**Product**
A servo motor with its drive electronics built in, for builders of packaging and assembly machines who buy axes from a catalogue. They want smaller cabinets and less cable.

**Volume and cost**
- 2,500 a year
- Factory cost: 900 euros at most
- We are motor builders. Tooling may cost 250,000 euros in all, and final assembly does no soldering.

**Performance**
- 10 N m at standstill, 28 N m peak
- Up to 4,700 rpm on a 750 V bus
- Unpowered, the shaft's torque varies by less than 0.2 N m as it turns
- Absolute position over 4,096 turns, kept without power
- 2 kg pulley and 1,000 N belt pull at the middle of the shaft end; 20,000 hours of bearing life at 3,500 rpm

**Supply and connections**
- Bus 540 to 750 V DC, 1,285 W continuous; control supply 30 to 42 V DC
- Motors are chained by one cable for power and data. Each passes on 25 A of bus current and 10 A of control current.
- One service port and two sensor ports, M12 to IEC 61076-2-101
- Address set on the machine with a screwdriver; status visible from outside

**Fit**
- Flange 140 mm square, with the spigot and bolt circle of IEC 60072 FF165: spigot 130 j6, four 11 mm holes on a 165 mm circle
- Shaft end 32 k6 x 58 mm, keyway DIN 6885 (10 mm wide, 45 long), M12 centre hole DIN 332
- At most 300 mm behind the flange, and 120 mm from the shaft axis on the connection side, without cable plugs
- Within the flange's outline on the other three sides
- At most 16.5 kg, so that one fitter can mount it

**Environment and safety**
- IP65 with cables connected; air up to 40 °C
- No scheduled cleaning or replacement of parts
- IEC 61800-5-1; live contacts safe from fingers with a plug off

## Design

**What the loads ask for**

The belt pull acts 29 mm in front of the flange. With the bearings centred 21.5 and 203.5 mm behind it, the front one carries about 1,330 N: 1,020 x 232.5 / 182 for belt and pulley, plus its share of the rotor. In the shaft's 33 mm circlip groove, bending of 1,020 x 0.042 = 43 N m gives 12 MPa and peak torque 4 MPa; even four times that at the notch stays far below the 200 MPa or so that C45 endures. The harder problems are heat without a fan, and room for power electronics beside a 140 mm motor.

**Direct drive**

A smaller motor with a 3:1 gearbox would have to turn at 14,100 rpm to give 4,700 at the output, and would add play and wear. The rotor shaft is therefore the output.

**Where the drive sits**

The motor, encoder and encoder cover end 268 mm behind the flange. The drive, from the floor under its power board to the sockets' crests, is 41 mm high. Stacked behind the encoder it would make 309 mm, over the limit. On the side it reaches 109 mm from the axis, and the power module can lie on the motor housing, which is the largest cooling surface.

A fan would need cleaning and replacement, so there is none. Housing and case shed the heat, with 123 short pins on the case. Pins let air pass whichever way the motor is mounted.

**Stator and rotor**

The stator is 124 mm outside, 74 mm inside and 90 mm long, with 24 slots for eight poles. Twelve coils of 32 turns give 128 turns a phase. I estimate 1.7 N m per ampere with warm magnets, still to be tested. Standstill torque then takes 10 / 1.7 = 5.9 A, or 5 A/mm² in three 0.71 mm wires. Peak torque takes 28 / 1.7 = 16.5 A, or up to 18 A as the iron saturates, a crest of 25 A. The module allows 40 A and trips at 32 A.

With 24 slots and eight poles the magnets pull toward the teeth every 15 degrees. The rotor is therefore three packs, each turned 5 degrees from the last, so that these pulls largely cancel. Slanted stator slots would do the same, but would make winding harder.

The 24 NdFeB magnets sit on flats of the core under a 0.4 mm glass bandage. At 4,700 rpm a 21 g magnet pulls outward with 0.021 x 0.0335 x 492² = 170 N, which puts about 19 MPa into the bandage. The air gap over it is 0.6 mm.

The cost aim settles the rotor's steel. Its flux is steady, so 90 plain 1 mm DC01 sheets serve. Only the stator, where flux alternates, gets 257 sheets of 0.35 mm M270-35A. Both are stamped in progressive dies.

**Housing, shield and bearings**

The housing is A356 aluminium, cast in one with the flange. It weighs about 2.9 kg. In iron it would weigh 2.9 x 7.2 / 2.7 = 7.7 kg and take the motor past 19 kg.

Housing and rear shield are thick, turned castings, so they come from gravity dies. The tooling budget keeps pressure dies for the thin drive case and encoder cover, both A380. Milling 123 pins would add labour to every case.

The stator is shrunk in with 0.18 mm of interference. The housing, heated to 200 °C, opens by about 0.48 mm, and a pin keys the stator as it slides in.

A 6207 bearing locates the C45 shaft in front. A 6205 floats in the shield against a wave spring, so that the shaft can grow. Both have C3 clearance, because press fits and a warm rotor use up part of it. The hub of the flange lies 1 mm behind the shaft's shoulder, so a pulley seats on the shaft alone.

**Two boards under one case**

The power board carries the bus, fuse, module and sockets. The control board stands 10 mm above it with processor, fieldbus and address switches. Between bus and low-voltage side there are 8 mm along the board faces.

The link capacitor is a 10 uF film type. An electrolytic would age in this warm place and need replacing. The film capacitor hangs in a closed PPS tub that shuts the drive's room off from the winding.

The module is screwed to a milled seat on the housing. Two gap pads take the heat of processor and voltage converter to the case.

**Passing power along the chain**

Two equal sockets let the cable come in at one and go on from the other. Each has two silvered brass blades, 4 x 1 mm, which carry up to 27.4 A, the 25 A passed on and this motor's own 2.4 A, at 6.9 A/mm², and at 9.1 A/mm² in their legs. Five 3 A pins a pole carry the control current, 10.4 A with this motor's 0.4 A.

The blades end 8 mm below the socket's rim, in chambers 7.8 x 6.3 mm at the mouth, too narrow for a finger. The earth pin stands 2.5 mm higher than the blades and so connects first. Socket inserts are moulded in PA6-GF30 V0.

**Sealing**

A fluororubber lip seal closes the shaft. O-rings close the shield, ports and drive case; flat gaskets close the encoder cover and sockets. The case spans the joint between housing and shield. Its O-ring cannot seal that joint from inside, so flange sealant does. A dowel keeps the two halves of the pad level.

**Leads, assembly and service**

Three phase leads and the thermistor pair rise through a grommet and plug in on top of the power board. The encoder lead has its own passage in the shield and a plug at each end. The earth wire is crimped and screwed, with a loop of slack so that the case can lift. Final assembly therefore needs no soldering.

1. Shrink the wound stator in. After cooling, fit the grommet, front bearing and circlip.
2. Press the rotor core and rear bearing onto the shaft, guide the rotor in, and fit the shaft circlip and lip seal.
3. Add the shield and encoder.
4. Bond in the tub, fit the power board and plug in the leads. Close the encoder cover.
5. Fit the control board, drive case, switch cover and port caps.

For service, four M5 screws release the case. Two M2.5 screws release the small cover over the address switches.

**Check against the brief**

- **Torque, 10 and 28 N m:** to be tested. The currents above fit the module, but the torque constant is an estimate.
- **4,700 rpm:** to be tested. With cold magnets at 1.8 N m/A the line voltage peaks at 1.8 x 492 / √3 x √2 = 723 V, so little torque is left on a 750 V bus. Too little would call for fewer turns. On 540 V the unloaded limit is about 3,500 rpm.
- **Supply, 540 to 750 V and 30 to 42 V:** met by the parts' voltage ratings, at least 900 V on the bus (capacitor) and 60 V on the control side (converter). Whether 1,285 W can be drawn continuously is a question of heat, to be tested. It allows 10 N m only below 1,285 / 10 = 128 rad/s, or 1,230 rpm before losses.
- **Torque variation under 0.2 N m:** to be tested.
- **Position over 4,096 turns:** the count is met by the bought optical encoder. Whether it keeps it unpowered, with no battery in the motor, its data sheet has to confirm.
- **Bearing life:** to be tested, since the sealed-in grease may give out first. Fatigue allows (25.5 / 1.33)³ million turns for a 25.5 kN rating, about 33,500 hours at 3,500 rpm.
- **Chain currents:** to be tested. The pins' ratings, 15 A a pole, cover 10.4 A, but the warming of blades and board at up to 27.4 A is not known.
- **Ports, address and status:** met, with three M12 ports, two 16-step address switches under a screwed cover, and a status light under a window. The switches' dials lie 5.3 mm below the cover's seat, where a 2.4 mm screwdriver turns them through a slot 3.3 mm wide.
- **Flange and shaft end:** met: spigot 130 j6, four 11 mm holes on 165 mm, shaft 32 k6 x 58 mm, keyway 10 x 45 mm, M12 centre hole.
- **Size:** met, 268 of 300 mm behind the flange and 109 of 120 mm from the axis, within the flange elsewhere.
- **Mass:** met, 14.62 of 16.5 kg.
- **IP65:** to be tested. It depends on both sockets being plugged; the last motor's free socket takes a terminal plug, which comes with the cable set. The sealant joint is the weak spot.
- **40 °C air:** to be tested. I estimate a housing at 66 °C at standstill torque and 83 °C at 4,700 rpm, too hot to touch. Both warning labels on the housing therefore carry the hot-surface sign, W017 of ISO 7010, and the manual must call for a guard on the machine wherever hands can reach the motor. How much such a guard hinders cooling has to be tested.
- **No scheduled upkeep:** to be tested. There is no fan, relay or electrolytic capacitor, but the lip seal wears.
- **IEC 61800-5-1 and finger safety:** to be tested. The bus takes 25 s to fall under 60 V; beyond 5 s the standard wants a warning with the waiting time, which a label must still carry. A finger fits the 13.8 mm signal chamber, so the 42 V supply must be PELV.
- **Volume, cost and tooling:** not costed. Plain rotor sheets, gravity dies for the thick castings and a cast pin field serve them, but quotes must still show 900 euros a motor and 250,000 euros of tooling.
- **No soldering at final assembly:** met.

There is no brake, so a hanging load needs outside holding.

design.py (build123d, millimetres) builds the pieces and their assembly, and ends with product, the parts list, where each made piece names the folder of its shop programs. Its other words: bodies: what moves as one, the first standing still; joins: how the copies of a body hold; joints: a tree, each at 0 in the pose drawn; flexible: thin and springy; cables: drawn only; order: each copy with the way it comes from, and how far; show: about six seconds of the product at work; stands: false if it is held, hung or bolted down; mounted: what a wall, door or bench holds; in_place: wound, tied or threaded where it sits; carries: the load of its use; yearly: how many are made in a year; spec: the ratings, loads, sizes and flows of such a product; drives: what moves each axis; tools: tool points with their payload. Part 1 of 3:

FILE: design.py
"""Servo motor with integrated drive: 140 mm flange, 10 N m at standstill, 540 to 750 V DC bus.

The castings are drawn upright: X runs along the shaft from the flange face to the rear, Z from the shaft to the drive.
"""

import math
from functools import cache

from build123d import *


# Flange: IEC 60072 FF165, spigot 130 j6
FLANGE, FLANGE_T, FLANGE_R = 140, 14, 12
BOLT_CIRCLE, BOLT_HOLE = 165, 11
SPIGOT_D, SPIGOT_H = 130, 3.5
RING_GROOVE_R, RING_GROOVE_W, RING_GROOVE_X = 58.5, 4.5, -0.5
RECESS_R, HUB_R, HUB_X = 51, 30, 1  # the hub lies behind the shaft's shoulder, so a pulley seats on the shaft alone
HUB_NOTCH_R, HUB_NOTCH_ANGLE = 1.6, 9
RIBS, RIB_W, RIB_X = 8, 3, 3
SHALLOW_X, DEEP_X = 5, 8
FACE_HOLES, FACE_HOLE_R, FACE_HOLE_D, FACE_HOLE_DEPTH = 4, 36, 4.2, 4

# Housing
HOUSING_L, STOCK = 204, 1.5
FLAT_DRAFT, CORNER_DRAFT, CORE_DRAFT = 1, 0.6, 1
CORNER = [(72, 29), (64, 29), (63.6, 35), (62.3, 35.6), (62, 45.6), (49.5, 51.5), (43.5, 61.3), (41.2, 61.8), (40.8, 82)]
CORNER_BLENDS = {1: 1.5, 4: 3, 5: 4, 6: 3, 7: 1}  # radius at each of these points
PAD_X, PAD_Z = 68, 73.5
POCKET_Z, TRAY_Z = 67, 68
SEAT_Z, SEAT_W = 69, 20  # narrower than the power module, whose leads so keep 4.4 from earth
LEAD_HOLE, LEAD_HOLE_D = (167, -27.5), 10
FRONT_WALL_X, BOSS_R, BOSS_X = 14, 41, 35
CORE_R = 60.5
REGISTER_D, REGISTER_L, REGISTER_PLAY = 125, 6, 0.1
TIE_Y, TIE_Z = 54.8, 38.8
TIE_SPOTS = [(y * TIE_Y, z * TIE_Z) for y in (1, -1) for z in (1, -1)]

# Bearings, circlips and lip seal: bore, outside, width
FRONT_BEARING, FRONT_BEARING_X = (35, 72, 17), 13
REAR_BEARING, REAR_BEARING_X = (25, 52, 15), 196
SEAL, SEAL_X, SEAL_GRIP = (35, 52, 7), 2, 0.2
PRESS_FIT = 0.02  # comes off the bores of the front bearing (M7) and of the pins
BORE_CLIP_GROOVE, BORE_CLIP_T = 75, 2.5  # DIN 472
SHAFT_CLIP_GROOVE, SHAFT_CLIP_T = 33, 1.5  # DIN 471
SPRING_H, SPRING_T = 2.5, 0.5
RING_CORD, RING_SEAT_W, RING_SEAT_DEPTH = 2, 2.7, 1.56  # O-rings of the shield and the front bearing
CREEP_RING_X = FRONT_BEARING_X + FRONT_BEARING[2] / 2  # it keeps the outer ring from creeping in the warm housing
BORE_CLIP_X = FRONT_BEARING_X + FRONT_BEARING[2]
SPRING_X = REAR_BEARING_X + REAR_BEARING[2]

# Stator: 24 slots, 8 poles, twelve coils over three slots each
STATOR_D, STATOR_BORE, STACK_X, STACK_L = 124, 74, 60, 90
STATOR_SHEET = 0.35  # with its varnish
SHRINK_FIT = 0.18  # goes in with the housing at 200 C, and at the widest H7 bore still grips up to 139 C
STATOR_PIN, STATOR_PIN_X, NOTCH_R, NOTCH_W = (5, 8), 124, 59, 5.2  # the key that clocks the stator as it slides in
SLOTS, TOOTH_W, SLOT_MOUTH, SLOT_IN, SLOT_OUT = 24, 5, 2, 39, 53
LINER_T, LINER_OVER, WEDGE_W, WEDGE_T = 0.25, 3, 4.7, 0.5
SHORT_TIER, LONG_TIER, TIER_R = (4, 15), (16, 21), 58.8
SLOT_PITCH = 360 / SLOTS
FLANK_SIN, FLANK_COS = math.sin(math.pi / SLOTS), math.cos(math.pi / SLOTS)
SLOT_R = (SLOT_OUT * FLANK_SIN - TOOTH_W / 2) / (1 + FLANK_SIN)
STACK_END = STACK_X + STACK_L

# Rotor: three packs, each a third of a slot further round, which cancels the cogging
POLES, PACKS, MAGNET_W, MAGNET_L, MAGNET_SEAT, MAGNET_R = 8, 3, 22, 29, 31, 36
CORE_D, CORE_BORE, CORE_SHEET = 68, 40, 1
ROD_R, ROD_HOLE, ROD_L = 27, 4.5, 110
PLATE_T, RIM_L, RIM_IN, RIM_OUT = 4, 7, 32.5, 35
BANDAGE_T, RING_R, RING_L, RING_LIP = 0.4, 36.6, 7, 1
POLE_PITCH, PACK_L, SKEW = 360 / POLES, STACK_L / PACKS, SLOT_PITCH / PACKS

# Shaft: end 32 k6 x 58, keyway DIN 6885 A 10 x 8 x 45, centre hole DIN 332 DR M12
SHAFT_D, SHAFT_L = 32, 58
KEYWAY_W, KEYWAY_L, KEYWAY_DEPTH, KEYWAY_X = 10, 45, 5, -30
END_THREAD, END_THREAD_L = 12, 28
COLLAR_D, NECK_D, TAIL_D, TAIL_X = 44, 31, 22, 228
TAPER_D, TAPER_TIP, TAPER_L = 8, 6, 6  # 1:3 taper of the encoder
K_FIT, CORE_FIT = 0.01, 0.04

# Rear shield and encoder cover
SHIELD_FLANGE_X, SHIELD_END, SHIELD_R, SHELF_Y, SHELF_Z = 209, 244, 65, 39.5, 61
SHIELD_CORNER = [(60.5, 20), (60.5, 44.5), (49.5, 45.5), (46.5, 54), (40, 58), (SHELF_Y, 66)]
SHIELD_SIDE = [(26, -52), (26, -43), (43, -43), (43, -26), (56.5, -26), (56.5, 33), (48, 33.5), (45.5, 42.5), (42.5, 46.5), (42, SHELF_Z), (SHELF_Y, SHELF_Z + 0.5)]
WELL_X, WELL_R, WELL_SEAT_R, SHIELD_WALL = 229, 35.4, 33, 6  # the encoder's well
CUP_R, DEEP_CUP_R, REAR_HUB_R, REAR_BORE_D = 56.5, 45, 32, 42
PASSAGE_X, PASSAGE_D, PASSAGE_Z = 218.5, 13.5, 30
DOWEL, DOWEL_SPOT, DOWEL_IN = (4, 12), (33, -60), 7  # keeps the two halves of the drive pad level
TIE_SEAT_X = SHIELD_FLANGE_X - 0.5
SHIELD_RING_X = 201
COVER, COVER_FLAT, COVER_END, COVER_WALL = 76, 46, 268, 2.5
COVER_FOOT, COVER_FOOT_T, COVER_SCREW = 82, 4, 35
COVER_SPOTS = [(y * COVER_SCREW, z * COVER_SCREW) for y in (1, -1) for z in (1, -1)]
GASKET_T, GASKET_GAP, GASKET_OUT = 1, 0.8, 1.2
ENCODER_D, ENCODER_X, ENCODER_L, ENCODER_EAR, ENCODER_EAR_T, ENCODER_PLUG_X = 36, 233, 30, 26, 0.5, 259
LOCK_WASHER = (3.2, 5.5, 0.45)  # bore, outside, thickness when flat; the torque arm is too thin for its screws to stay tight by their stretch

# Drive case
CASE_X, CASE_END, CASE_W, CASE_R, CASE_DRAFT = 82, SHIELD_END, 77, 3, 1.5
LID_Z, LID_T, RIM_W = 95, 2.5, 4.2
LEDGE_Z, NOTCH_X, NOTCH_Y = 84.5, 94, 17
WAIST_X, WAIST_END, WAIST_Y = 182, 198.5, 26.5
SCREW_FRONT_X, SCREW_REAR_X, SCREW_Y, SCREW_BOSS_R = 87.5, 189, 32.5, 7
CASE_SCREWS = [(x, y * SCREW_Y) for x in (SCREW_FRONT_X, SCREW_REAR_X) for y in (1, -1)]
LUG_HOLE_Y = 21.5
PIN_X, PIN_PITCH, PIN_COLUMNS, PIN_ROW_PITCH, PIN_ROWS = 98, 6.2, 14, 8, 9
PIN_ROOT, PIN_TIP, PIN_H = 4.6, 3.2, 3
WINDOW_X, WINDOW_D, WINDOW_STEM = 176, 10, 4
DECK_Z, SWITCH_X, SWITCH_SCREW_Y = 96, 188.5, 22
GREEN_L, GREEN_W, GREEN_BAND, GREEN_T, GREEN_SEAT = 33.5, 9.2, 2.4, 1.5, 1.2
SWITCH_COVER_L, SWITCH_COVER_W, SWITCH_COVER_T = 51, 11, 1.5
COLLAR_Z, COLLAR_Y, COLLAR_WALL = 98, 11.7, 2.2
FLOOR_Z, ROOF_Z = 91.5, 87.5
PORT_XS, PORT_THREAD, PORT_Z, CAP_D, CAP_H = (204, 219.5, 235), 12, 104.5, 15, 4.5
PORT_WAYS = (1, 1, -1)  # the last insert stands half a turn round, so that both input ports take the same cable
SOCKET_X, SOCKET_Y, SOCKET_L, SOCKET_W, SOCKET_Z, SOCKET_WALL = 224.5, 23, 26, 17, 106, 1.5
SOCKET_PLAY, SOCKET_SEAL_T, SOCKET_SEAL_GAP = 0.55, 2.5, 2
SOCKETS = [(SOCKET_X, y * SOCKET_Y) for y in (1, -1)]
EARTH_X, EARTH_D, EARTH_Z = 206, 4, 100.5
EARTH_SEAT_Z, EARTH_SEAT_D, EARTH_BOSS_Z = 91.2, 8, 79.8
LATCH_XS, LATCH_Z, LATCH_Y, SCALLOP_X, SCALLOP_L, SCALLOP_Y = (223, 231), 89.5, 32.8, 226, 22, 37.2
CORD, GROOVE_W, GROOVE_DEPTH = 1.5, 2, 1.15
BOND_XS, BOND_Y, BOND_Z, BOND_SEAT, LUG_T = (88.2, 90.2), -9, 87.5, 6, 0.8  # the earth wire's screws in housing and case
GUIDE, GUIDE_IN, GUIDE_PLAY, GUIDE_BOSS_Z = (3, 20), 6, 0.1, 80  # dowels that line up shield, power board and case
GUIDES = [(210.5, y * 8.5) for y in (1, -1)]
ROOM_X, ROOM_END, ROOM_W = NOTCH_X + RIM_W, CASE_END - RIM_W, CASE_W - 2 * RIM_W

# Boards and what stands on them
BOARD_T, SPACER_H = 1.6, 10
BOARD_Z = PAD_Z + BOARD_T
CONTROL_Z, CONTROL_END, CONTROL_NECK, CONTROL_TAIL = BOARD_Z + SPACER_H, 203, 22.5, 17.5
SPACERS = [(103.5, 29), (103.5, -29), (172, 29), (156, -29)]
BOARD_SCREWS = [(207, y * 29) for y in (1, -1)]
MODULE_X, MODULE_L, MODULE_W, MODULE_T, MODULE_SCREW_Y, MODULE_ROW = 141, 46, 24, 3.5, 20, 14.5
CAPACITOR, CAPACITOR_X, CAPACITOR_PITCH = (18.5, 43, 35.5), 186, 37.5
TUB_L, TUB_W, TUB_Z, TUB_WALL, TUB_RIM, TUB_PLAY = 23.2, 47.8, 34.5, 1.5, 0.9, 0.4
CUSHION = (14, 36, 2.8)
FUSE_D, FUSE_L, FUSE_Y, FUSE_PITCH = 6.3, 32, 1.5, 26
MOTOR_PLUG, THERMISTOR_PLUG = (168, 12.4), (129, -26.5)  # the backs of their sockets
HEADERS = [(102.5, 8), (200.2, 11), (200.2, -11), (102.5, -8)]
GATE_SUPPLY, GATE_SUPPLY_WINDOW, GATE_SUPPLY_ROW = (114.2, 20.3), (23.2, 9), 1.9  # it stands up through the control board
INSULATOR_X, INSULATOR = 173, (46, 44, 0.5)
PROCESSOR, CONVERTER, CHIP_H = (131, -4), (157, 13), 1.6
ADDRESS_SWITCH, ADDRESS_Y, STATUS_LIGHT = (7, 7, 4), 8, (3.2, 2.7, 1.1)  # under the switch window and the light guide
HEAT_PAD, PEDESTAL_R, PEDESTAL_GAP = (6, 6, 1.5), 4.4, 1.2
# The earth pin leads the blades by 2.5, and these end 8 under the rim, out of a finger's reach.
BLADE_X, BLADE_Y, BLADE_W, BLADE_T, BLADE_LEG, BLADE_STANCE, BLADE_Z = 7.5, 3.9, 4, 1, 1.5, 1.7, 98
SIGNAL_X, SIGNAL_PITCH, SIGNAL_PIN, SIGNAL_Z, SOCKET_FLOOR_Z = -7.2, 2.54, 0.64, 96.5, 90

# Labels, drawn without their print: x of the middle, across, length, width
LABEL_T, RATING_LABEL, TYPE_LABEL, SERIAL_LABEL = 0.2, (103, 0, 62, 30), (50.5, 0, 63, 30), (71, 40, 31, 8.5)
WARNING_LABELS = [(x, 0, 37.5, 30) for x in (102, 141)]


UP, DOWN = (Align.CENTER, Align.CENTER, Align.MIN), (Align.CENTER, Align.CENTER, Align.MAX)


def slope(degrees):
    return math.tan(math.radians(degrees))


def across(x):
    """The plane square to the shaft at x: its own x is Y, its own y is Z."""
    return Plane.YZ.offset(x)


def level(z):
    return Plane.XY.offset(z)


def all_corners(corner):
    """A whole outline from its quarter between +Y and +Z."""
    half = corner + [(-y, z) for y, z in reversed(corner)]
    return half + [(-y, -z) for y, z in half]


def turned(points, axis=Axis.X):
    """A solid of revolution through points (along, radius)."""
    with BuildPart() as part:
        with BuildSketch(Plane.XY if axis == Axis.X else Plane.ZX):
            Polygon(*points, align=None)
        revolve(axis=axis)
    return part.part


def drilled(at, along, d, depth, tap=0, tap_depth=0):
    """What a drill of 118 degrees takes, with its thread at the major diameter."""
    thread = [(-1, tap / 2), (tap_depth, tap / 2), (tap_depth, d / 2)] if tap else [(-1, d / 2)]
    return Plane(at, z_dir=along) * turned([(-1, 0), *thread, (depth, d / 2), (depth + 0.3 * d, 0)], Axis.Z)


def reamed(at, along, d, depth):
    return Plane(at, z_dir=along) * turned([(-depth, 0), (-depth, d / 2), (depth, d / 2), (depth, 0)], Axis.Z)


@cache
def room_outline(grow=0.0):
    """The sealed room under the drive case, which passes inside the two rear screws."""
    with BuildSketch() as outline:
        with Locations(((ROOM_X + ROOM_END) / 2, 0)):
            Rectangle(ROOM_END - ROOM_X + 2 * grow, ROOM_W + 2 * grow)
        with Locations(*[(SCREW_REAR_X, y * (SCREW_Y + 5)) for y in (1, -1)]):
            SlotCenterToCenter(10, 2 * (SCREW_BOSS_R - grow), rotation=90, mode=Mode.SUBTRACT)
        fillet([v for v in outline.vertices() if abs(abs(v.Y) - ROOM_W / 2 - grow) < 0.01], 1.6 + grow)
    return outline.sketch


def pad_pocket(bosses):
    """The cored pocket under the power board, less the bosses that carry it."""
    with BuildPart() as pocket:
        with BuildSketch(level(POCKET_Z)):
            add(room_outline(-0.6))
        extrude(amount=12, taper=-3)
        with Locations(*[(x, y, POCKET_Z + 6) for x, y in bosses]):
            Cone(4.4, 3.2, 12, mode=Mode.SUBTRACT)
    return pocket.part


@cache
def housing_casting():
    """Gravity die casting: flange and body in one, with stock on all that is machined."""
    end = HOUSING_L + STOCK
    with BuildPart() as flats:
        with BuildSketch(across(0)):
            Rectangle(FLANGE, FLANGE)
        extrude(amount=end, taper=FLAT_DRAFT)
        with BuildSketch(Plane.XZ):
            Polygon((PAD_X - 0.5, 64), (end, 64), (end, PAD_Z + STOCK), (PAD_X, PAD_Z + STOCK), align=None)
        extrude(amount=CORNER[-1][0] + 4, both=True)
    with BuildPart() as body:
        with BuildSketch(across(FLANGE_T)) as section:
            Polygon(*all_corners(CORNER), align=None)
            for k, radius in CORNER_BLENDS.items():
                fillet([v for v in section.vertices() if math.dist((abs(v.X), abs(v.Y)), CORNER[k]) < 0.01], radius)
        extrude(amount=end - FLANGE_T, taper=CORNER_DRAFT)
        add(flats.part, mode=Mode.INTERSECT)
    with BuildPart() as housing:
        with BuildSketch(across(0), mode=Mode.PRIVATE) as flange:
            RectangleRounded(FLANGE, FLANGE, FLANGE_R)
        extrude(flange.sketch, amount=FLANGE_T, taper=FLAT_DRAFT)
        extrude(flange.sketch, amount=-STOCK, taper=3)
        add(body.part)
        nose = -SPIGOT_H - STOCK
        add(turned([(0, 0), (0, SPIGOT_D / 2 + STOCK + 0.3), (nose, SPIGOT_D / 2 + STOCK), (nose, 0)]))
        # Ring groove, and the ribbed recess round the notched hub
        outer, inner = RING_GROOVE_R + RING_GROOVE_W / 2, RING_GROOVE_R - RING_GROOVE_W / 2
        add(turned([(nose, outer + 0.3), (RING_GROOVE_X, outer - 0.4), (RING_GROOVE_X, inner + 0.4), (nose, inner - 0.3)]), mode=Mode.SUBTRACT)
        add(turned([(nose, RECESS_R + 0.2), (RIB_X, RECESS_R - 0.4), (RIB_X, HUB_R), (HUB_X - STOCK, HUB_R - 0.3), (HUB_X - STOCK, 0), (nose, 0)]), mode=Mode.SUBTRACT)
        with Locations(*[across(RIB_X) * Rot(0, 0, side * HUB_NOTCH_ANGLE) for side in (1, -1)]):
            with PolarLocations(HUB_R + 0.4, FACE_HOLES):
                Cone(HUB_NOTCH_R + 0.3, HUB_NOTCH_R, RIB_X - HUB_X + STOCK + 1, align=DOWN, mode=Mode.SUBTRACT)
        with BuildSketch(across(RIB_X), mode=Mode.PRIVATE) as cells:
            Circle(RECESS_R - 0.8)
            Circle(HUB_R + 0.4, mode=Mode.SUBTRACT)
            with PolarLocations(RECESS_R / 2, RIBS, start_angle=180 / RIBS):
                Rectangle(RECESS_R + 2, RIB_W, mode=Mode.SUBTRACT)
            fillet(cells.vertices(), 2)
        for cell in cells.sketch.faces():
            diagonal = min(abs(cell.center().Y), abs(cell.center().Z)) > 5
            extrude(cell, amount=(DEEP_X if diagonal else SHALLOW_X) - RIB_X, dir=(1, 0, 0), taper=5, mode=Mode.SUBTRACT)
        # Cored bore, with the bearing boss standing in it
        root, tip, seat = CORE_R - (end - FRONT_WALL_X) * slope(CORE_DRAFT), BOSS_X + STOCK, FRONT_BEARING[1] / 2 - STOCK
        add(turned([(end, 0), (end, CORE_R), (FRONT_WALL_X + 3, root), (FRONT_WALL_X, root - 3), (FRONT_WALL_X, BOSS_R + 4.5), (FRONT_WALL_X + 3, BOSS_R + 1.5), (tip, BOSS_R), (tip, seat),
                    (FRONT_BEARING_X + STOCK, seat - 1), (FRONT_BEARING_X + STOCK, 22.5), (0, 22), (nose, 22.3), (nose, 0)]), mode=Mode.SUBTRACT)
        # Pocket and module seat of the drive pad, and the opening for the capacitor's tub
        add(pad_pocket(SPACERS), mode=Mode.SUBTRACT)
        with BuildSketch(level(POCKET_Z)):
            with Locations((MODULE_X, 0)):
                RectangleRounded(SEAT_W + 2 * (SEAT_Z - POCKET_Z) * slope(10), MODULE_L + 3, 3)
        extrude(amount=SEAT_Z + 1 - POCKET_Z, taper=10)
        with BuildSketch(level(POCKET_Z)):
            with Locations((CAPACITOR_X, 0)):
                RectangleRounded(TUB_L + 2 * TUB_PLAY, TUB_W + 2 * TUB_PLAY, 2.5)
        extrude(amount=-15, taper=1.2, mode=Mode.SUBTRACT)
    return housing.part


HOUSING_BORE = [(HOUSING_L, REGISTER_D / 2 + 0.6), (HOUSING_L - 1.5, REGISTER_D / 2), (HOUSING_L - REGISTER_L - 1, REGISTER_D / 2), (HOUSING_L - REGISTER_L - 2, STATOR_D / 2 + 0.2),
                (STACK_END + 2, STATOR_D / 2 + 0.2), (STACK_END + 1, STATOR_D / 2), (STACK_X, STATOR_D / 2), (STACK_X, STATOR_D / 2 - 1), (41, STATOR_D / 2 - 1), (37, 57)]
BEARING_SEAT_R, CREEP_GROOVE_R = (FRONT_BEARING[1] - PRESS_FIT) / 2, FRONT_BEARING[1] / 2 + RING_SEAT_DEPTH
BEARING_BORE = [(BOSS_X, BEARING_SEAT_R + 0.5), (BOSS_X - 1, BEARING_SEAT_R), (FRONT_BEARING_X, BEARING_SEAT_R), (FRONT_BEARING_X, 31.5), (FRONT_BEARING_X - 1.5, 31.5),
                (FRONT_BEARING_X - 1.5, 24), (SEAL_X + SEAL[2], 24)]
SEAL_BORE = [(HUB_X, SEAL[1] / 2 + 0.5), (HUB_X + 1.2, SEAL[1] / 2), (SEAL_X + SEAL[2], SEAL[1] / 2), (SEAL_X + SEAL[2], 23)]
FLANGE_FACE = [(-SPIGOT_H, RECESS_R - 1), (-SPIGOT_H, SPIGOT_D / 2 - 0.5), (-SPIGOT_H + 0.5, SPIGOT_D / 2), (0, SPIGOT_D / 2), (0, 97)]
BOLT = BOLT_CIRCLE / 2 * math.sqrt(0.5)
# Holes: mouth, direction, drill, depth, thread, thread depth
HOUSING_HOLES = {
    "flange": [((0, y * BOLT, z * BOLT), (1, 0, 0), BOLT_HOLE, FLANGE_T + 1) for y in (1, -1) for z in (1, -1)],
    "face": [((SHALLOW_X, y * FACE_HOLE_R, z * FACE_HOLE_R), (1, 0, 0), FACE_HOLE_D, FACE_HOLE_DEPTH) for y, z in ((1, 0), (0, 1), (-1, 0), (0, -1))],
    "shield": [((HOUSING_L, y, z), (-1, 0, 0), 4.2, 16, 5, 13.5) for y, z in TIE_SPOTS],
    "case": [((x, y, PAD_Z), (0, 0, -1), 4.2, 12, 5, 9.5) for x, y in CASE_SCREWS],
    "spacers": [((x, y, PAD_Z), (0, 0, -1), 2.5, 8, 3, 6.5) for x, y in SPACERS],
    "earth wire": [((BOND_XS[0], BOND_Y, PAD_Z), (0, 0, -1), 2.5, 5.8, 3, 5)],
    "module": [((MODULE_X, y * MODULE_SCREW_Y, SEAT_Z), (0, 0, -1), 2.5, 6.5, 3, 5.4) for y in (1, -1)],
    "leads": [((*LEAD_HOLE, POCKET_Z), (0, 0, -1), LEAD_HOLE_D, 15)],
}
HOUSING_PIN_HOLES = [((STATOR_PIN_X, 0, POCKET_Z), (0, 0, -1), STATOR_PIN[0] - PRESS_FIT, 7), ((HOUSING_L, *DOWEL_SPOT), (-1, 0, 0), DOWEL[0] - PRESS_FIT, DOWEL_IN + 0.5)]


def make_housing():
    with BuildPart() as housing:
        add(housing_casting())
        # Turned from the front: flange face, spigot, hub and seal bore
        add(turned([(-8, 0), (HUB_X, 0), (HUB_X, HUB_R + 2), (-SPIGOT_H, HUB_R + 2), *FLANGE_FACE, (-8, 97)]), mode=Mode.SUBTRACT)
        add(turned([(HUB_X, 0), *SEAL_BORE, (SEAL_BORE[-1][0], 0)]), mode=Mode.SUBTRACT)
        # Turned from the rear: end face, register, stator seat, bearing seat, and the grooves of circlip and O-ring
        add(turned([(HOUSING_L + 3, 0), (HOUSING_L + 3, 97), (HOUSING_L, 97), *HOUSING_BORE, (BOSS_X, 50), *BEARING_BORE, (BEARING_BORE[-1][0], 0)]), mode=Mode.SUBTRACT)
        with Locations(across(BORE_CLIP_X)):
            Cylinder(BORE_CLIP_GROOVE / 2, BORE_CLIP_T + 0.15, align=UP, mode=Mode.SUBTRACT)
        with Locations(across(CREEP_RING_X)):
            Cylinder(CREEP_GROOVE_R, RING_SEAT_W, mode=Mode.SUBTRACT)
        # Milled: drive pad and module seat
        split(bisect_by=level(PAD_Z), keep=Keep.BOTTOM)
        with BuildSketch(level(SEAT_Z)):
            with Locations((MODULE_X, 0)):
                Rectangle(SEAT_W + 2, MODULE_L + 4)
        extrude(amount=3, mode=Mode.SUBTRACT)
        add([drilled(*hole) for holes in HOUSING_HOLES.values() for hole in holes], mode=Mode.SUBTRACT)
        add([reamed(*hole) for hole in HOUSING_PIN_HOLES], mode=Mode.SUBTRACT)
    return housing.part


@cache
def shield_casting():
    """Gravity die casting: a flange on the housing, and behind it a body that holds the rear bearing and carries the sockets."""
    front, rear, well = HOUSING_L - STOCK, SHIELD_END + STOCK, WELL_X + STOCK
    nose, hub, floor = HOUSING_L - REGISTER_L - STOCK, REAR_BEARING_X - 1 - STOCK, WELL_X - SHIELD_WALL
    side = [*SHIELD_SIDE, (SHELF_Y, PAD_Z + STOCK + 0.8)]
    with BuildPart() as shield:
        with BuildSketch(across(front)):
            Polygon(*all_corners(SHIELD_CORNER), align=None)
        extrude(amount=SHIELD_FLANGE_X - front, taper=3)
        add(turned([(nose, 0), (nose, REGISTER_D / 2 + 1), (front, REGISTER_D / 2 + 1.3), (front, SHIELD_R), (SHIELD_FLANGE_X, SHIELD_R - 0.5), (SHIELD_FLANGE_X, 0)]))
        with BuildSketch(across(front)):
            Polygon(*side, *[(-y, z) for y, z in reversed(side)], align=None)
        extrude(amount=rear - front, taper=FLAT_DRAFT)
        # From the rear: the encoder's well, a pocket in each side, and one under the sockets that goes deeper on each side of the lead's passage
        add(turned([(rear, 0), (rear, WELL_R), (well, WELL_R - 0.5), (well, 0)]), mode=Mode.SUBTRACT)
        with BuildSketch(across(rear)):
            with Locations((0, SHELF_Z - 7.5)):
                RectangleRounded(2 * SOCKET_Y + 26, 18, 5)
            with Locations(*[(y * (DEEP_CUP_R + 2), 3.5) for y in (1, -1)]):
                RectangleRounded(8, 48, 3)
        extrude(amount=well - rear, taper=2, mode=Mode.SUBTRACT)
        with BuildSketch(across(well)):
            with Locations(*[(y, SHELF_Z - 7.5) for _, y in SOCKETS]):
                RectangleRounded(24, 16, 4)
        extrude(amount=SHIELD_FLANGE_X + 2 - well, taper=2, mode=Mode.SUBTRACT)
        # The cup, with the hub and four webs standing in it; the upper web holds the encoder lead's passage
        with BuildPart(mode=Mode.PRIVATE) as cup:
            add(turned([(nose, CUP_R), (front - 1, CUP_R - 0.3), (front + 1, CUP_R - 2.3), (front + 1, DEEP_CUP_R + 2), (front + 3, DEEP_CUP_R), (floor - 3, DEEP_CUP_R - 0.8), (floor, DEEP_CUP_R - 3.8),
                        (floor, REAR_HUB_R + 4.5), (floor - 3, REAR_HUB_R + 1.5), (nose, REAR_HUB_R + 0.2)]))
            with BuildSketch(across(floor)):
                with Locations((0, CUP_R / 2)):
                    Rectangle(PASSAGE_D + 9, CUP_R + 4)
                Rectangle(2 * CUP_R + 4, 10)
                with Locations((0, -CUP_R / 2)):
                    Rectangle(10, CUP_R + 4)
            extrude(amount=PASSAGE_X - PASSAGE_D / 2 - 3.5 - floor, taper=3, mode=Mode.SUBTRACT)
        add(cup.part, mode=Mode.SUBTRACT)
        seat = REAR_BEARING[1] / 2 - STOCK
        add(turned([(hub, 0), (hub, REAR_HUB_R), (nose + 1, REAR_HUB_R + 0.25), (nose + 1, 0)]))
        add(turned([(hub, 0), (hub, seat), (SPRING_X + 1, seat - 0.8), (SPRING_X + 1, REAR_BORE_D / 2 - 1.8), (SPRING_X + 6, REAR_BORE_D / 2 - 2), (well, REAR_BORE_D / 2 - 1.5), (well, 0)]), mode=Mode.SUBTRACT)
        with BuildSketch(across(well)):
            with Locations((0, 24)):
                RectangleRounded(PASSAGE_D + 1.5, 20, 3)
        extrude(amount=SPRING_X + 6 - well, taper=3, mode=Mode.SUBTRACT)
        add(pad_pocket(BOARD_SCREWS + GUIDES), mode=Mode.SUBTRACT)
        with BuildSketch(level(POCKET_Z)):
            with Locations((PASSAGE_X, 0)):
                Circle(PASSAGE_D / 2 - 0.8)
        extrude(amount=PASSAGE_Z + 8 - POCKET_Z, taper=1.5, mode=Mode.SUBTRACT)
        with BuildSketch(level(POCKET_Z)):
            with Locations(*SOCKETS):
                RectangleRounded(SOCKET_L - 2, SOCKET_W - 2, 4)
        extrude(amount=TRAY_Z + 1 - POCKET_Z, taper=10)
    return shield.part


SHIELD_SPIGOT = [(HOUSING_L - REGISTER_L, CUP_R - 2), (HOUSING_L - REGISTER_L, REGISTER_D / 2 - 0.6), (HOUSING_L - REGISTER_L + 0.6, REGISTER_D / 2 - REGISTER_PLAY / 2), (HOUSING_L, REGISTER_D / 2 - REGISTER_PLAY / 2), (HOUSING_L, 90)]
SHIELD_BORE = [(REAR_BEARING_X - 1, REAR_BEARING[1] / 2 + 0.5), (REAR_BEARING_X, REAR_BEARING[1] / 2 + 0.01), (SPRING_X + SPRING_H, REAR_BEARING[1] / 2 + 0.01), (SPRING_X + SPRING_H, REAR_BORE_D / 2), (WELL_X + 2, REAR_BORE_D / 2)]
SHIELD_GROOVE_R = REGISTER_D / 2 - RING_SEAT_DEPTH
SHIELD_HOLES = {
    "ties": [((SHIELD_FLANGE_X, y, z), (-1, 0, 0), 5.5, SHIELD_FLANGE_X - HOUSING_L + 1) for y, z in TIE_SPOTS],
    "cover": [((SHIELD_END, y, z), (-1, 0, 0), 3.3, 11, 4, 9.5) for y, z in COVER_SPOTS],
    "encoder": [((WELL_X, y * ENCODER_EAR, 0), (-1, 0, 0), 2.5, 8, 3, 6.5) for y in (1, -1)],
    "board": [((x, y, PAD_Z), (0, 0, -1), 2.5, 7, 3, 5.5) for x, y in BOARD_SCREWS],
    "passage": [((PASSAGE_X, 0, POCKET_Z), (0, 0, -1), PASSAGE_D, POCKET_Z - PASSAGE_Z)],
    "dowel": [((HOUSING_L, *DOWEL_SPOT), (1, 0, 0), DOWEL[0] + 0.1, DOWEL[1] - DOWEL_IN + 1)],
}
SHIELD_PIN_HOLES = [((x, y, PAD_Z), (0, 0, -1), GUIDE[0] - PRESS_FIT, GUIDE_IN + 0.5) for x, y in GUIDES]
TIE_SPOT_FACE = 9.5


def make_rear_shield():
    with BuildPart() as shield:
        add(shield_casting())
        # Turned from the front: joint face, spigot with its O-ring groove, hub and bearing seat
        add(turned([(185, 0), (SHIELD_BORE[0][0], 0), (SHIELD_BORE[0][0], REAR_HUB_R + 3), *SHIELD_SPIGOT, (185, 90)]), mode=Mode.SUBTRACT)
        add(turned([(SHIELD_BORE[0][0], 0), *SHIELD_BORE, (SHIELD_BORE[-1][0], 0)]), mode=Mode.SUBTRACT)
        with BuildSketch(across(SHIELD_RING_X - RING_SEAT_W / 2)):
            Circle(REGISTER_D / 2 + 1)
            Circle(SHIELD_GROOVE_R, mode=Mode.SUBTRACT)
        extrude(amount=RING_SEAT_W, mode=Mode.SUBTRACT)
        # Milled: the rear face, the floor of the well, the drive pad, and the seats of the socket trays
        split(bisect_by=across(SHIELD_END), keep=Keep.BOTTOM)
        with BuildSketch(across(WELL_X)):
            Circle(WELL_SEAT_R)
        extrude(amount=3, mode=Mode.SUBTRACT)
        split(bisect_by=level(PAD_Z), keep=Keep.BOTTOM)
        with BuildSketch(level(TRAY_Z)):
            with Locations(*SOCKETS):
                Rectangle(SOCKET_L, SOCKET_W)
        extrude(amount=3, mode=Mode.SUBTRACT)
        add([drilled(*hole) for holes in SHIELD_HOLES.values() for hole in holes], mode=Mode.SUBTRACT)
        add([reamed(*hole) for hole in SHIELD_PIN_HOLES], mode=Mode.SUBTRACT)
        with BuildSketch(across(TIE_SEAT_X)):
            with Locations(*TIE_SPOTS):
                Circle(TIE_SPOT_FACE / 2)
        extrude(amount=10, mode=Mode.SUBTRACT)
    return shield.part


def cover_outline(inset=0.0):
    half, flat = COVER / 2 - inset, COVER_FLAT / 2 - inset * slope(22.5)
    with BuildSketch() as outline:
        Polygon(*all_corners([(half, flat), (flat, half)]), align=None)
        fillet(outline.vertices(), 8 - inset)
    return outline.sketch


def make_encoder_cover(stock=0.0):
    """Die casting; z = 0 is its milled joint face, which seats on the shield round the gasket's recess."""
    height = COVER_END - SHIELD_END
    with BuildPart() as cover:
        with BuildSketch(level(-stock)):
            RectangleRounded(COVER_FOOT, COVER_FOOT, 6)
        extrude(amount=COVER_FOOT_T + stock, taper=2)
        extrude(cover_outline(-0.6), amount=height, taper=1.5)
        fillet(cover.edges().group_by(Axis.Z)[-1], 3.5)
        fillet(cover.faces().filter_by(Plane.XY).sort_by(Axis.Z)[1].inner_wires()[0].edges(), 1)
        with BuildPart(mode=Mode.PRIVATE) as hollow:
            with BuildSketch(level(-1)):
                add(cover_outline(COVER_WALL - 0.6))
            extrude(amount=height + 1 - COVER_WALL, taper=1.5)
            fillet(hollow.edges().group_by(Axis.Z)[-1], 1.5)
        add(hollow.part, mode=Mode.SUBTRACT)
        with BuildSketch(level(GASKET_GAP)):
            add(cover_outline(-GASKET_OUT - 0.4))
        extrude(amount=-2, mode=Mode.SUBTRACT)
        with Locations(*[(y, z, 2) for y, z in COVER_SPOTS]):
            Cone(2.15, 2.45, 6, mode=Mode.SUBTRACT)
    return cover.part


def make_cover_gasket():
    with BuildPart() as gasket:
        with BuildSketch():
            add(cover_outline(-GASKET_OUT))
            add(cover_outline(COVER_WALL), mode=Mode.SUBTRACT)
        extrude(amount=GASKET_T)
    return gasket.part


def fin_pins():
    """Nine rows; the middle rows begin a column early, between the screws, and stop short of the window."""
    rows = [(k - PIN_ROWS // 2) * PIN_ROW_PITCH for k in range(PIN_ROWS)]
    spots = [(PIN_X + k * PIN_PITCH, y) for k in range(PIN_COLUMNS) for y in rows] + [(PIN_X - PIN_PITCH, y) for y in rows if abs(y) < NOTCH_Y - PIN_ROOT]
    return [(x, y) for x, y in spots if math.hypot(x - WINDOW_X, y) > (WINDOW_D + PIN_ROOT) / 2 + 1.5]


def drafted(x0, x1, y0, y1, z0, z1, radius, draft):
    """A block with round corners that has these sizes at z0 and narrows toward z1."""
    with BuildPart() as block:
        with BuildSketch(level(z0)):
            with Locations(((x0 + x1) / 2, (y0 + y1) / 2)):
                RectangleRounded(x1 - x0, abs(y1 - y0), radius)
        extrude(amount=z1 - z0, taper=draft)
    return block.part


CASE_STOCK = 0.5
CASE_HOLES = {
    "lugs": [((SCREW_FRONT_X + 1, y * LUG_HOLE_Y, LEDGE_Z), (0, 0, -1), 3.3, 7, 4, 5.6) for y in (1, -1)],
    "switch cover": [((SWITCH_X, y * SWITCH_SCREW_Y, DECK_Z), (0, 0, -1), 2.05, 6, 2.5, 4.6) for y in (1, -1)],
    "earth": [((EARTH_X, y * SOCKET_Y, EARTH_SEAT_Z), (0, 0, -1), 3.3, 9.3, 4, 8.1) for y in (1, -1)],
    "ports": [((x, 0, FLOOR_Z), (0, 0, -1), PORT_THREAD - 1, 8, PORT_THREAD, 6) for x in PORT_XS],
    "earth wire": [((BOND_XS[1], BOND_Y, BOND_Z), (0, 0, 1), 2.5, 5.8, 3, 5)],
    "window": [((WINDOW_X, 0, LID_Z), (0, 0, -1), WINDOW_STEM + 0.1, 3)],
}
LATCH_HOLES = [((x, y * (SCALLOP_Y + 0.5), LATCH_Z), (0, -y, 0), 2 - PRESS_FIT, SCALLOP_Y + 0.5 - LATCH_Y) for x in LATCH_XS for y in (1, -1)]
GUIDE_HOLES, GUIDE_SINK = [((x, y, GUIDE_BOSS_Z), (0, 0, 1), GUIDE[0] + GUIDE_PLAY, 8.5) for x, y in GUIDES], 4.3
PEDESTAL_Z = CONTROL_Z + BOARD_T + CHIP_H + PEDESTAL_GAP


@cache
def case_casting():
    """Pressure die casting, drawn straight off its rim."""
    foot, half, top = PAD_Z - CASE_STOCK, CASE_W / 2, COLLAR_Z + 4
    window_l, window_w = SOCKET_L / 2 + SOCKET_PLAY, SOCKET_W / 2 + SOCKET_PLAY
    with BuildPart() as room:
        with BuildSketch(level(foot)):
            add(room_outline())
        extrude(amount=LID_Z - LID_T - foot, taper=2)
        add(drafted(WAIST_END - 5.5, CASE_END + 9, -50, 50, top, ROOF_Z, 2, 3), mode=Mode.SUBTRACT)
        for side in (1, -1):
            add(drafted(WAIST_X - LID_T - 1, WAIST_END + LID_T + 1, side * (WAIST_Y - LID_T - 1), side * 50, top, LEDGE_Z - 3, 4, 3), mode=Mode.SUBTRACT)
            with Locations((SWITCH_X, side * SWITCH_SCREW_Y, DECK_Z - 7.5)):
                Cone(3, 3.5, 8, align=UP, mode=Mode.SUBTRACT)
            with Locations((EARTH_X, side * SOCKET_Y, EARTH_BOSS_Z)):
                Cone(3.6, 3.9, 8, align=UP, mode=Mode.SUBTRACT)
        with Locations(*[(x, y, GUIDE_BOSS_Z) for x, y in GUIDES]):
            Cone(3.1, 3.5, 8, align=UP, mode=Mode.SUBTRACT)
        # Two pedestals take the heat of processor and converter up to the pins
        with Locations((*PROCESSOR, PEDESTAL_Z), (*CONVERTER, PEDESTAL_Z)):
            Cone(PEDESTAL_R, PEDESTAL_R + 0.5, 4, align=UP, mode=Mode.SUBTRACT)
    with BuildPart() as case:
        add(drafted(CASE_X, CASE_END, -half, half, foot, COLLAR_Z, CASE_R, CASE_DRAFT))
        # Steps of the top: fin field, switch deck, the floor between the collars
        add(drafted(CASE_X - 9, WAIST_X + 0.6, -50, 50, top, LID_Z, 1, 3), mode=Mode.SUBTRACT)
        add(drafted(CASE_X - 9, WAIST_END + 0.4, -50, 50, top, DECK_Z, 1, 3), mode=Mode.SUBTRACT)
        add(drafted(PORT_XS[0] - CAP_D / 2 - 0.9, CASE_END + 9, -COLLAR_Y - 0.5, COLLAR_Y + 0.5, top, FLOOR_Z, 4, 3), mode=Mode.SUBTRACT)
        for side in (1, -1):
            add(drafted(CASE_X - 9, NOTCH_X + 0.6, side * (NOTCH_Y - 0.6), side * 50, top, LEDGE_Z, 3, 2), mode=Mode.SUBTRACT)
            add(drafted(WAIST_X - 0.6, WAIST_END + 0.6, side * (WAIST_Y - 0.6), side * 50, top, LEDGE_Z, 3, 2), mode=Mode.SUBTRACT)
            add(drafted(WAIST_END + COLLAR_WALL, CASE_END - COLLAR_WALL - 0.2, side * (COLLAR_Y + COLLAR_WALL - 0.55), side * (half - COLLAR_WALL - 0.8), top, FLOOR_Z, 2, 3), mode=Mode.SUBTRACT)
            add(drafted(SCALLOP_X - SCALLOP_L / 2, SCALLOP_X + SCALLOP_L / 2, side * (SCALLOP_Y - 0.2), side * 50, top, PAD_Z + 5, 4, 1.5), mode=Mode.SUBTRACT)
        with Locations(*[(x, y, LID_Z + PIN_H / 2) for x, y in fin_pins()]):
            Cone(PIN_ROOT / 2, PIN_TIP / 2, PIN_H)
        # From below: the room, and three pockets that lighten the nose
        add(room.part, mode=Mode.SUBTRACT)
        add(drafted(CASE_X + 3, NOTCH_X, -NOTCH_Y + 3, NOTCH_Y - 3, foot, BOND_Z - CASE_STOCK, 2, 2), mode=Mode.SUBTRACT)
        add(drafted(CASE_X + 3.6, NOTCH_X - 0.6, BOND_Y + 3.5, NOTCH_Y - 3.6, BOND_Z - CASE_STOCK, LID_Z - LID_T, 1.5, 3), mode=Mode.SUBTRACT)
        for side in (1, -1):
            add(drafted(CASE_X + 3, NOTCH_X, side * NOTCH_Y, side * (SCREW_Y - 5.5), foot, LEDGE_Z - 4, 2, 3), mode=Mode.SUBTRACT)
            add(drafted(SOCKET_X - window_l, SOCKET_X + window_l, side * (SOCKET_Y - window_w), side * (SOCKET_Y + window_w), FLOOR_Z + 0.5, ROOF_Z - 0.5, 1.8, 2), mode=Mode.SUBTRACT)
        with Locations(*[(x, y, (foot + LEDGE_Z) / 2) for x, y in CASE_SCREWS]):
            Cone(3.1, 2.7, LEDGE_Z - foot + 0.2, mode=Mode.SUBTRACT)
        with Locations(*[(x, 0, (FLOOR_Z + ROOF_Z) / 2) for x in PORT_XS]):
            Cone(3.7, 4, FLOOR_Z - ROOF_Z + 0.2, mode=Mode.SUBTRACT)
        # Switch window, with the seat of its seal
        with BuildSketch(level(DECK_Z)):
            with Locations((SWITCH_X, 0)):
                SlotOverall(GREEN_L + 0.6, GREEN_W + 0.6, rotation=90)
        extrude(amount=-GREEN_SEAT, taper=5, mode=Mode.SUBTRACT)
        with BuildSketch(level(DECK_Z)):
            with Locations((SWITCH_X, 0)):
                SlotOverall(GREEN_L - 2 * GREEN_BAND - 0.6, GREEN_W - 2 * GREEN_BAND - 0.6, rotation=90)
        extrude(amount=LID_Z - LID_T - DECK_Z - 0.1, taper=4, mode=Mode.SUBTRACT)
    return case.part


def make_drive_case():
    with BuildPart() as case:
        add(case_casting())
        split(bisect_by=level(PAD_Z), keep=Keep.TOP)
        with BuildSketch(level(PAD_Z)):
            add(room_outline((RIM_W + GROOVE_W) / 2))
            add(room_outline((RIM_W - GROOVE_W) / 2), mode=Mode.SUBTRACT)
        extrude(amount=GROOVE_DEPTH, mode=Mode.SUBTRACT)
        add([drilled(*hole) for holes in CASE_HOLES.values() for hole in holes], mode=Mode.SUBTRACT)
        add([reamed(*hole) for hole in LATCH_HOLES + GUIDE_HOLES], mode=Mode.SUBTRACT)
        with Locations(*[at for at, *_ in GUIDE_HOLES]):
            Cone(GUIDE_SINK / 2, 0, GUIDE_SINK / 2, align=UP, mode=Mode.SUBTRACT)
        # Bright seats for the earth pins and the earth wire's lug
        with Locations(*[at for at, *_ in CASE_HOLES["earth"]]):
            Cylinder(EARTH_SEAT_D / 2, 1, align=UP, mode=Mode.SUBTRACT)
        with BuildSketch(level(BOND_Z)):
            with Locations((BOND_XS[1], BOND_Y + BOND_SEAT / 2)):
                SlotCenterToCenter(BOND_SEAT, BOND_SEAT, rotation=90)
        extrude(amount=-1, mode=Mode.SUBTRACT)
    return case.part


# Shaft: from the tip to the tail, each step as (start, diameter)
SHAFT_STEPS = [(-SHAFT_L, SHAFT_D + K_FIT), (0, FRONT_BEARING[0] + K_FIT), (BORE_CLIP_X, COLLAR_D), (STACK_X - PLATE_T, CORE_BORE + CORE_FIT), (STACK_END + PLATE_T + 1, NECK_D),
               (REAR_BEARING_X, REAR_BEARING[0] + K_FIT), (SPRING_X + 1, TAIL_D)]
SHAFT_CHAMFER, SHOULDER_CHAMFER, SHAFT_CLIP_W = 1, 0.3, SHAFT_CLIP_T + 0.1
END_SINK, END_DRILL, END_DRILL_L = 17, 10.2, 35
TAIL_THREAD_L, TAIL_DRILL_L = 18, 21


def shaft_profile():
    """The outside as (x, radius), with a lead-in on every step."""
    ends = [x for x, _ in SHAFT_STEPS[1:]] + [TAIL_X]
    points = []
    for k, ((x, d), end) in enumerate(zip(SHAFT_STEPS, ends)):
        r, lead = d / 2, (SHAFT_CHAMFER, SHOULDER_CHAMFER, 0.5)[min(k, 2)]
        points += [(x, r - lead), (x + lead, r)] if d < COLLAR_D and x < BORE_CLIP_X or d == COLLAR_D else [(x, r)]
        points += [(end - 0.5, r), (end, r - 0.5)] if x >= BORE_CLIP_X else [(end, r)]
    return points


def make_shaft():
    with BuildPart() as shaft:
        add(turned([(-SHAFT_L, 0), *shaft_profile(), (TAIL_X, 0)]))
        with BuildSketch(across(FRONT_BEARING_X - SHAFT_CLIP_W)):
            Circle(FRONT_BEARING[0])
            Circle(SHAFT_CLIP_GROOVE / 2, mode=Mode.SUBTRACT)
        extrude(amount=SHAFT_CLIP_W, mode=Mode.SUBTRACT)
        add(drilled((-SHAFT_L, 0, 0), (1, 0, 0), END_DRILL, END_DRILL_L, END_THREAD, END_THREAD_L), mode=Mode.SUBTRACT)
        add(turned([(-SHAFT_L, 0), (-SHAFT_L, END_SINK / 2), (-SHAFT_L + END_SINK / 2 / slope(30), 0)]), mode=Mode.SUBTRACT)
        add(drilled((TAIL_X, 0, 0), (-1, 0, 0), 3.3, TAIL_DRILL_L, 4, TAIL_THREAD_L), mode=Mode.SUBTRACT)
        add(turned([(TAIL_X, 0), (TAIL_X, TAPER_D / 2), (TAIL_X - TAPER_L, TAPER_TIP / 2), (TAIL_X - TAPER_L - 1, TAPER_TIP / 2), (TAIL_X - TAPER_L - 1, 0)]), mode=Mode.SUBTRACT)
        with BuildSketch(level(SHAFT_D / 2 - KEYWAY_DEPTH)):
            with Locations((KEYWAY_X, 0)):
                SlotOverall(KEYWAY_L, KEYWAY_W)
        extrude(amount=KEYWAY_DEPTH + 1, mode=Mode.SUBTRACT)
    return shaft.part


def slot_side(r, inset=0.0):
    """Half the slot's width at r: the teeth have parallel flanks."""
    return r * slope(SLOT_PITCH / 2) - (TOOTH_W / 2 + inset) / FLANK_COS


def slot_room(inset, start):
    """The inside of the slot that lies along +x, from the radius start out to its round bottom."""
    with BuildSketch() as room:
        knee = SLOT_OUT - SLOT_R - (SLOT_R - inset) * FLANK_SIN
        with BuildLine():
            flanks = Polyline((knee, slot_side(knee, inset)), (start, slot_side(start, inset)), (start, -slot_side(start, inset)), (knee, -slot_side(knee, inset)))
            ThreePointArc(flanks @ 1, (SLOT_OUT - inset, 0), flanks @ 0)
        make_face()
    return room.sketch


def make_stator_lamination():
    """Electrical steel, with insulating and bonding varnish on both faces."""
    with BuildSketch() as slot:
        add(slot_room(0, SLOT_IN))
        Polygon((STATOR_BORE / 2 - 1, -SLOT_MOUTH / 2), (SLOT_IN - 1, -SLOT_MOUTH / 2), (SLOT_IN, -slot_side(SLOT_IN)), (SLOT_IN, slot_side(SLOT_IN)), (SLOT_IN - 1, SLOT_MOUTH / 2),
                (STATOR_BORE / 2 - 1, SLOT_MOUTH / 2), align=None)
    with BuildPart() as lamination:
        with BuildSketch():
            Circle((STATOR_D + SHRINK_FIT) / 2)
            Circle(STATOR_BORE / 2, mode=Mode.SUBTRACT)
            with PolarLocations(0, SLOTS, start_angle=SLOT_PITCH / 2):
                add(slot.sketch, mode=Mode.SUBTRACT)
            with Locations((NOTCH_R + 5, 0)):
                Rectangle(10, NOTCH_W, mode=Mode.SUBTRACT)
        extrude(amount=STATOR_SHEET)
    return lamination.part


LINER_IN = SLOT_IN + 0.2


def make_slot_liner():
    with BuildPart() as liner:
        with BuildSketch(level(-LINER_OVER)):
            add(slot_room(0, LINER_IN))
            add(slot_room(LINER_T, LINER_IN - 1), mode=Mode.SUBTRACT)
        extrude(amount=STACK_L + 2 * LINER_OVER)
    return liner.part


def make_slot_wedge():
    """Closes the slot's mouth over the wires."""
    return make_film(STACK_L + 2 * LINER_OVER, WEDGE_W, WEDGE_T)


def make_coil(tier, inner, outer):
    """32 turns of three 0.71 wires, drawn as their bundle: two sides in the slots, and two ends between the radii inner and outer."""
    start, end = tier
    half = 1.5 * SLOT_PITCH
    with BuildPart() as coil:
        with BuildSketch(level(-end + 1)):
            with PolarLocations(0, 2, start_angle=-half, angular_range=4 * half):
                add(slot_room(LINER_T, SLOT_IN + WEDGE_T))
        extrude(amount=STACK_L + 2 * end - 2)
        for middle in (-(start + end) / 2, STACK_L + (start + end) / 2):
            with BuildSketch(Plane.XZ.rotated((0, 0, -half - 5.2))):
                with Locations(((inner + outer) / 2, middle)):
                    RectangleRounded(outer - inner, end - start, 0.9 if inner < SLOT_IN + 1 else 2.2)
            revolve(axis=Axis.Z, revolution_arc=2 * half + 10.4)
            if inner > SLOT_OUT:
                with BuildSketch(level(middle - (end - start) / 2 + 1.5)):
                    with PolarLocations(SLOT_OUT + 0.5, 2, start_angle=-half, angular_range=4 * half):
                        Rectangle(6, 2 * slot_side(SLOT_OUT, 1.2))
                extrude(amount=end - start - 3)
    return coil.part


def make_short_coil():
    return make_coil(SHORT_TIER, SLOT_OUT + 0.3, TIER_R)

def make_long_coil():
    return make_coil(LONG_TIER, SLOT_IN + WEDGE_T + 0.3, SLOT_OUT + 0.3)


def rod_spots(turn=0.0):
    return PolarLocations(ROD_R, POLES // 2, start_angle=POLE_PITCH / 2 + turn)


ROD_TURNS = (0, POLE_PITCH + SKEW)


def make_rotor_lamination():
    """The tie rods pass the middle pack through one set of holes, and the outer packs, one of them turned over, through the other."""
    with BuildPart() as lamination:
        with BuildSketch():
            Circle(CORE_D / 2)
            with PolarLocations(MAGNET_SEAT + 5, POLES):
                Rectangle(10, MAGNET_W + 0.3, mode=Mode.SUBTRACT)
            Circle(CORE_BORE / 2, mode=Mode.SUBTRACT)
            for turn in ROD_TURNS:
                with rod_spots(turn):
                    Circle(ROD_HOLE / 2, mode=Mode.SUBTRACT)
        extrude(amount=CORE_SHEET)
    return lamination.part


def make_magnet():
    with BuildPart() as magnet:
        with BuildSketch():
            Circle(MAGNET_R)
            with Locations((MAGNET_SEAT + 5, 0)):
                Rectangle(10, MAGNET_W, mode=Mode.INTERSECT)
        extrude(amount=MAGNET_L)
    return magnet.part


PLATE_BORE = CORE_BORE + 0.1
PLATE_OUTSIDE = [(0, MAGNET_R), (PLATE_T - 2, MAGNET_R), (PLATE_T, RIM_OUT), (PLATE_T + RIM_L - 0.3, RIM_OUT), (PLATE_T + RIM_L, RIM_OUT - 0.3)]
PLATE_INSIDE = [(PLATE_T + RIM_L, RIM_IN), (PLATE_T, RIM_IN), (PLATE_T, PLATE_BORE / 2 + 0.4), (PLATE_T - 0.4, PLATE_BORE / 2), (0, PLATE_BORE / 2)]


def make_end_plate():
    """z = 0 lies on the core; the rim carries the bandage's edge."""
    with BuildPart() as plate:
        add(turned(PLATE_OUTSIDE + PLATE_INSIDE, Axis.Z))
        with rod_spots():
            Hole(ROD_HOLE / 2)
    return plate.part


def make_bandage():
    under = [(-PLATE_T - RIM_L + 1, RIM_OUT), (-PLATE_T, RIM_OUT), (2 - PLATE_T, MAGNET_R)]
    under += [(STACK_L - z, r) for z, r in reversed(under)]
    with BuildPart() as bandage:
        add(turned(under + [(z, r + BANDAGE_T) for z, r in reversed(under)], Axis.Z))
    return bandage.part


RING_BORE = RIM_OUT + BANDAGE_T - 0.04
RING_INSIDE = [(RING_L, RING_BORE + 0.3), (RING_L - 0.6, RING_BORE), (RING_LIP, RING_BORE), (RING_LIP, RIM_IN), (0, RIM_IN)]


def make_bandage_ring():
    with BuildPart() as ring:
        add(turned([(0, RING_R), (RING_L, RING_R), *RING_INSIDE], Axis.Z))
    return ring.part


# Hybrid socket: z = 0 stands on the power board
SOCKET_H, SOCKET_FLOOR, SOCKET_LIP = SOCKET_Z - BOARD_Z, SOCKET_FLOOR_Z - BOARD_Z, ROOF_Z - SOCKET_SEAL_GAP - BOARD_Z
LIP_L, LIP_W, LIP_T, LIP_R = 28.8, 20.6, 2, 2.5
DIVIDER_X, DIVIDER_T, CREST_W, CREST_H, NUB_W, NUB_H = 3, 1.2, 13, 2, 2.5, 0.8
FUNNEL = 0.5
# A column of signals, one of +42 V and one of 0 V
SIGNAL_PINS = [(SIGNAL_X + x * SIGNAL_PITCH, y * SIGNAL_PITCH) for x in (-1, 0, 1) for y in (2, 1, 0, -1, -2)]
BLADE_LEGS = [(BLADE_X + x * BLADE_STANCE, y * BLADE_Y) for y in (1, -1) for x in (-1, 1)]
BLADE_SLOT = (BLADE_LEG + 1, BLADE_T + 0.25)  # plated, and close enough on a leg's flats to draw the solder through


def socket_chambers(z, toward):
    """One chamber for the signal pins and one for each bus blade, from the open end at z to the floor."""
    x, y = SOCKET_L / 2 - SOCKET_WALL - 0.1, SOCKET_W / 2 - SOCKET_WALL - 0.1
    wall = DIVIDER_T / 2
    return [drafted(x0, x1, y0, y1, z, toward, 0.8, 0.6) for x0, x1, y0, y1 in ((-x, DIVIDER_X - wall, -y, y), (DIVIDER_X + wall, x, wall, y), (DIVIDER_X + wall, x, -y, -wall))]


def make_socket_insert():
    """The contacts are pressed in from below, through funnels, before the socket goes on the board."""
    end, side, under = SOCKET_L / 2, SOCKET_W / 2, SOCKET_FLOOR - LIP_T
    with BuildPart() as insert:
        add(drafted(-end, end, -side, side, SOCKET_LIP, SOCKET_H, 1.5, 0.6))
        add(drafted(-end, end, -side, side, SOCKET_LIP, 0, 1.5, 0.6))
        add(drafted(-LIP_L / 2, LIP_L / 2, -LIP_W / 2, LIP_W / 2, SOCKET_LIP, SOCKET_LIP - LIP_T, LIP_R, 1))
        add(socket_chambers(SOCKET_H, SOCKET_FLOOR) + socket_chambers(0, under), mode=Mode.SUBTRACT)
        # A crest on the rear wall and two nubs on the front wall key the plug
        add(drafted(end - SOCKET_WALL - 0.05, end - 0.3, -CREST_W / 2, CREST_W / 2, SOCKET_H, SOCKET_H + CREST_H, 0.3, 1))
        for way in (1, -1):
            add(drafted(0.3 - end, SOCKET_WALL + 0.05 - end, way * (side - 1.4 - NUB_W), way * (side - 1.4), SOCKET_H, SOCKET_H + NUB_H, 0.3, 1))
        with BuildSketch(level(under), mode=Mode.PRIVATE) as seats:
            with Locations(*SIGNAL_PINS):
                Rectangle(SIGNAL_PIN - 0.06, SIGNAL_PIN - 0.06)
            with Locations((BLADE_X, BLADE_Y), (BLADE_X, -BLADE_Y)):
                Rectangle(BLADE_W - 0.06, BLADE_T)
        extrude(seats.sketch, amount=LIP_T, mode=Mode.SUBTRACT)
        with BuildSketch(level(under)):
            with Locations(*SIGNAL_PINS):
                Rectangle(SIGNAL_PIN + 2 * FUNNEL, SIGNAL_PIN + 2 * FUNNEL)
            with Locations((BLADE_X, BLADE_Y), (BLADE_X, -BLADE_Y)):
                Rectangle(BLADE_W + FUNNEL, BLADE_T + 2 * FUNNEL)
        extrude(amount=FUNNEL + 0.1, taper=45, mode=Mode.SUBTRACT)
    return insert.part


def make_socket_seal():
    with BuildPart() as seal:
        with BuildSketch():
            RectangleRounded(LIP_L, LIP_W, LIP_R)
            RectangleRounded(SOCKET_L, SOCKET_W, 1.5, mode=Mode.SUBTRACT)
        extrude(amount=SOCKET_SEAL_T)
    return seal.part


TRAY_H = PAD_Z - TRAY_Z


def make_socket_tray():
    """z = 0 lies under the board: it takes the plug's push to the shield, and insulates the blades' legs from it."""
    x, y = SOCKET_L / 2, SOCKET_W / 2
    with BuildPart() as tray:
        add(drafted(-x, x, -y, y, 0, TRAY_H, 2.3, 1))
        with BuildPart(mode=Mode.PRIVATE) as hollow:
            add(drafted(SOCKET_WALL - x, x - SOCKET_WALL, SOCKET_WALL - y, y - SOCKET_WALL, 0, TRAY_H - SOCKET_WALL, 0.8, 1))
            fillet(hollow.edges().group_by(Axis.Z)[-1], 0.5)
        add(hollow.part, mode=Mode.SUBTRACT)
    return tray.part


def blade_outline():
    """(x, y, corner radius) in the flat: two legs in the board, a shoulder under the insert's floor, and the tongue."""
    tip, shoulder, leg, wide = BLADE_Z - BOARD_Z, SOCKET_FLOOR - LIP_T, -BOARD_T - 1.4, BLADE_STANCE + BLADE_LEG / 2
    half = [(wide - BLADE_LEG, 0, 0), (wide - BLADE_LEG, leg, 0.5), (wide, leg, 0.5), (wide, shoulder, 0), (BLADE_W / 2, shoulder, 0), (BLADE_W / 2, tip, 1.5)]
    return half + [(-x, y, r) for x, y, r in reversed(half)]


def make_bus_blade():
    with BuildPart() as blade:
        with BuildSketch() as flat:
            Polygon(*[p[:2] for p in blade_outline()], align=None)
            for x, y, radius in blade_outline():
                if radius:
                    fillet(flat.vertices().sort_by_distance((x, y, 0))[0], radius)
        extrude(amount=BLADE_T)
    return blade.part


EARTH_H, EARTH_THREAD, EARTH_THREAD_L, EARTH_RELIEF, EARTH_RELIEF_L = EARTH_Z - EARTH_SEAT_Z, 4, 7, 3.1, 1.2
EARTH_HEX, EARTH_HEX_H = 6, 2.5
EARTH_STUD = [(-EARTH_THREAD_L, EARTH_RELIEF / 2), (0.5 - EARTH_THREAD_L, EARTH_THREAD / 2), (-EARTH_RELIEF_L, EARTH_THREAD / 2)]
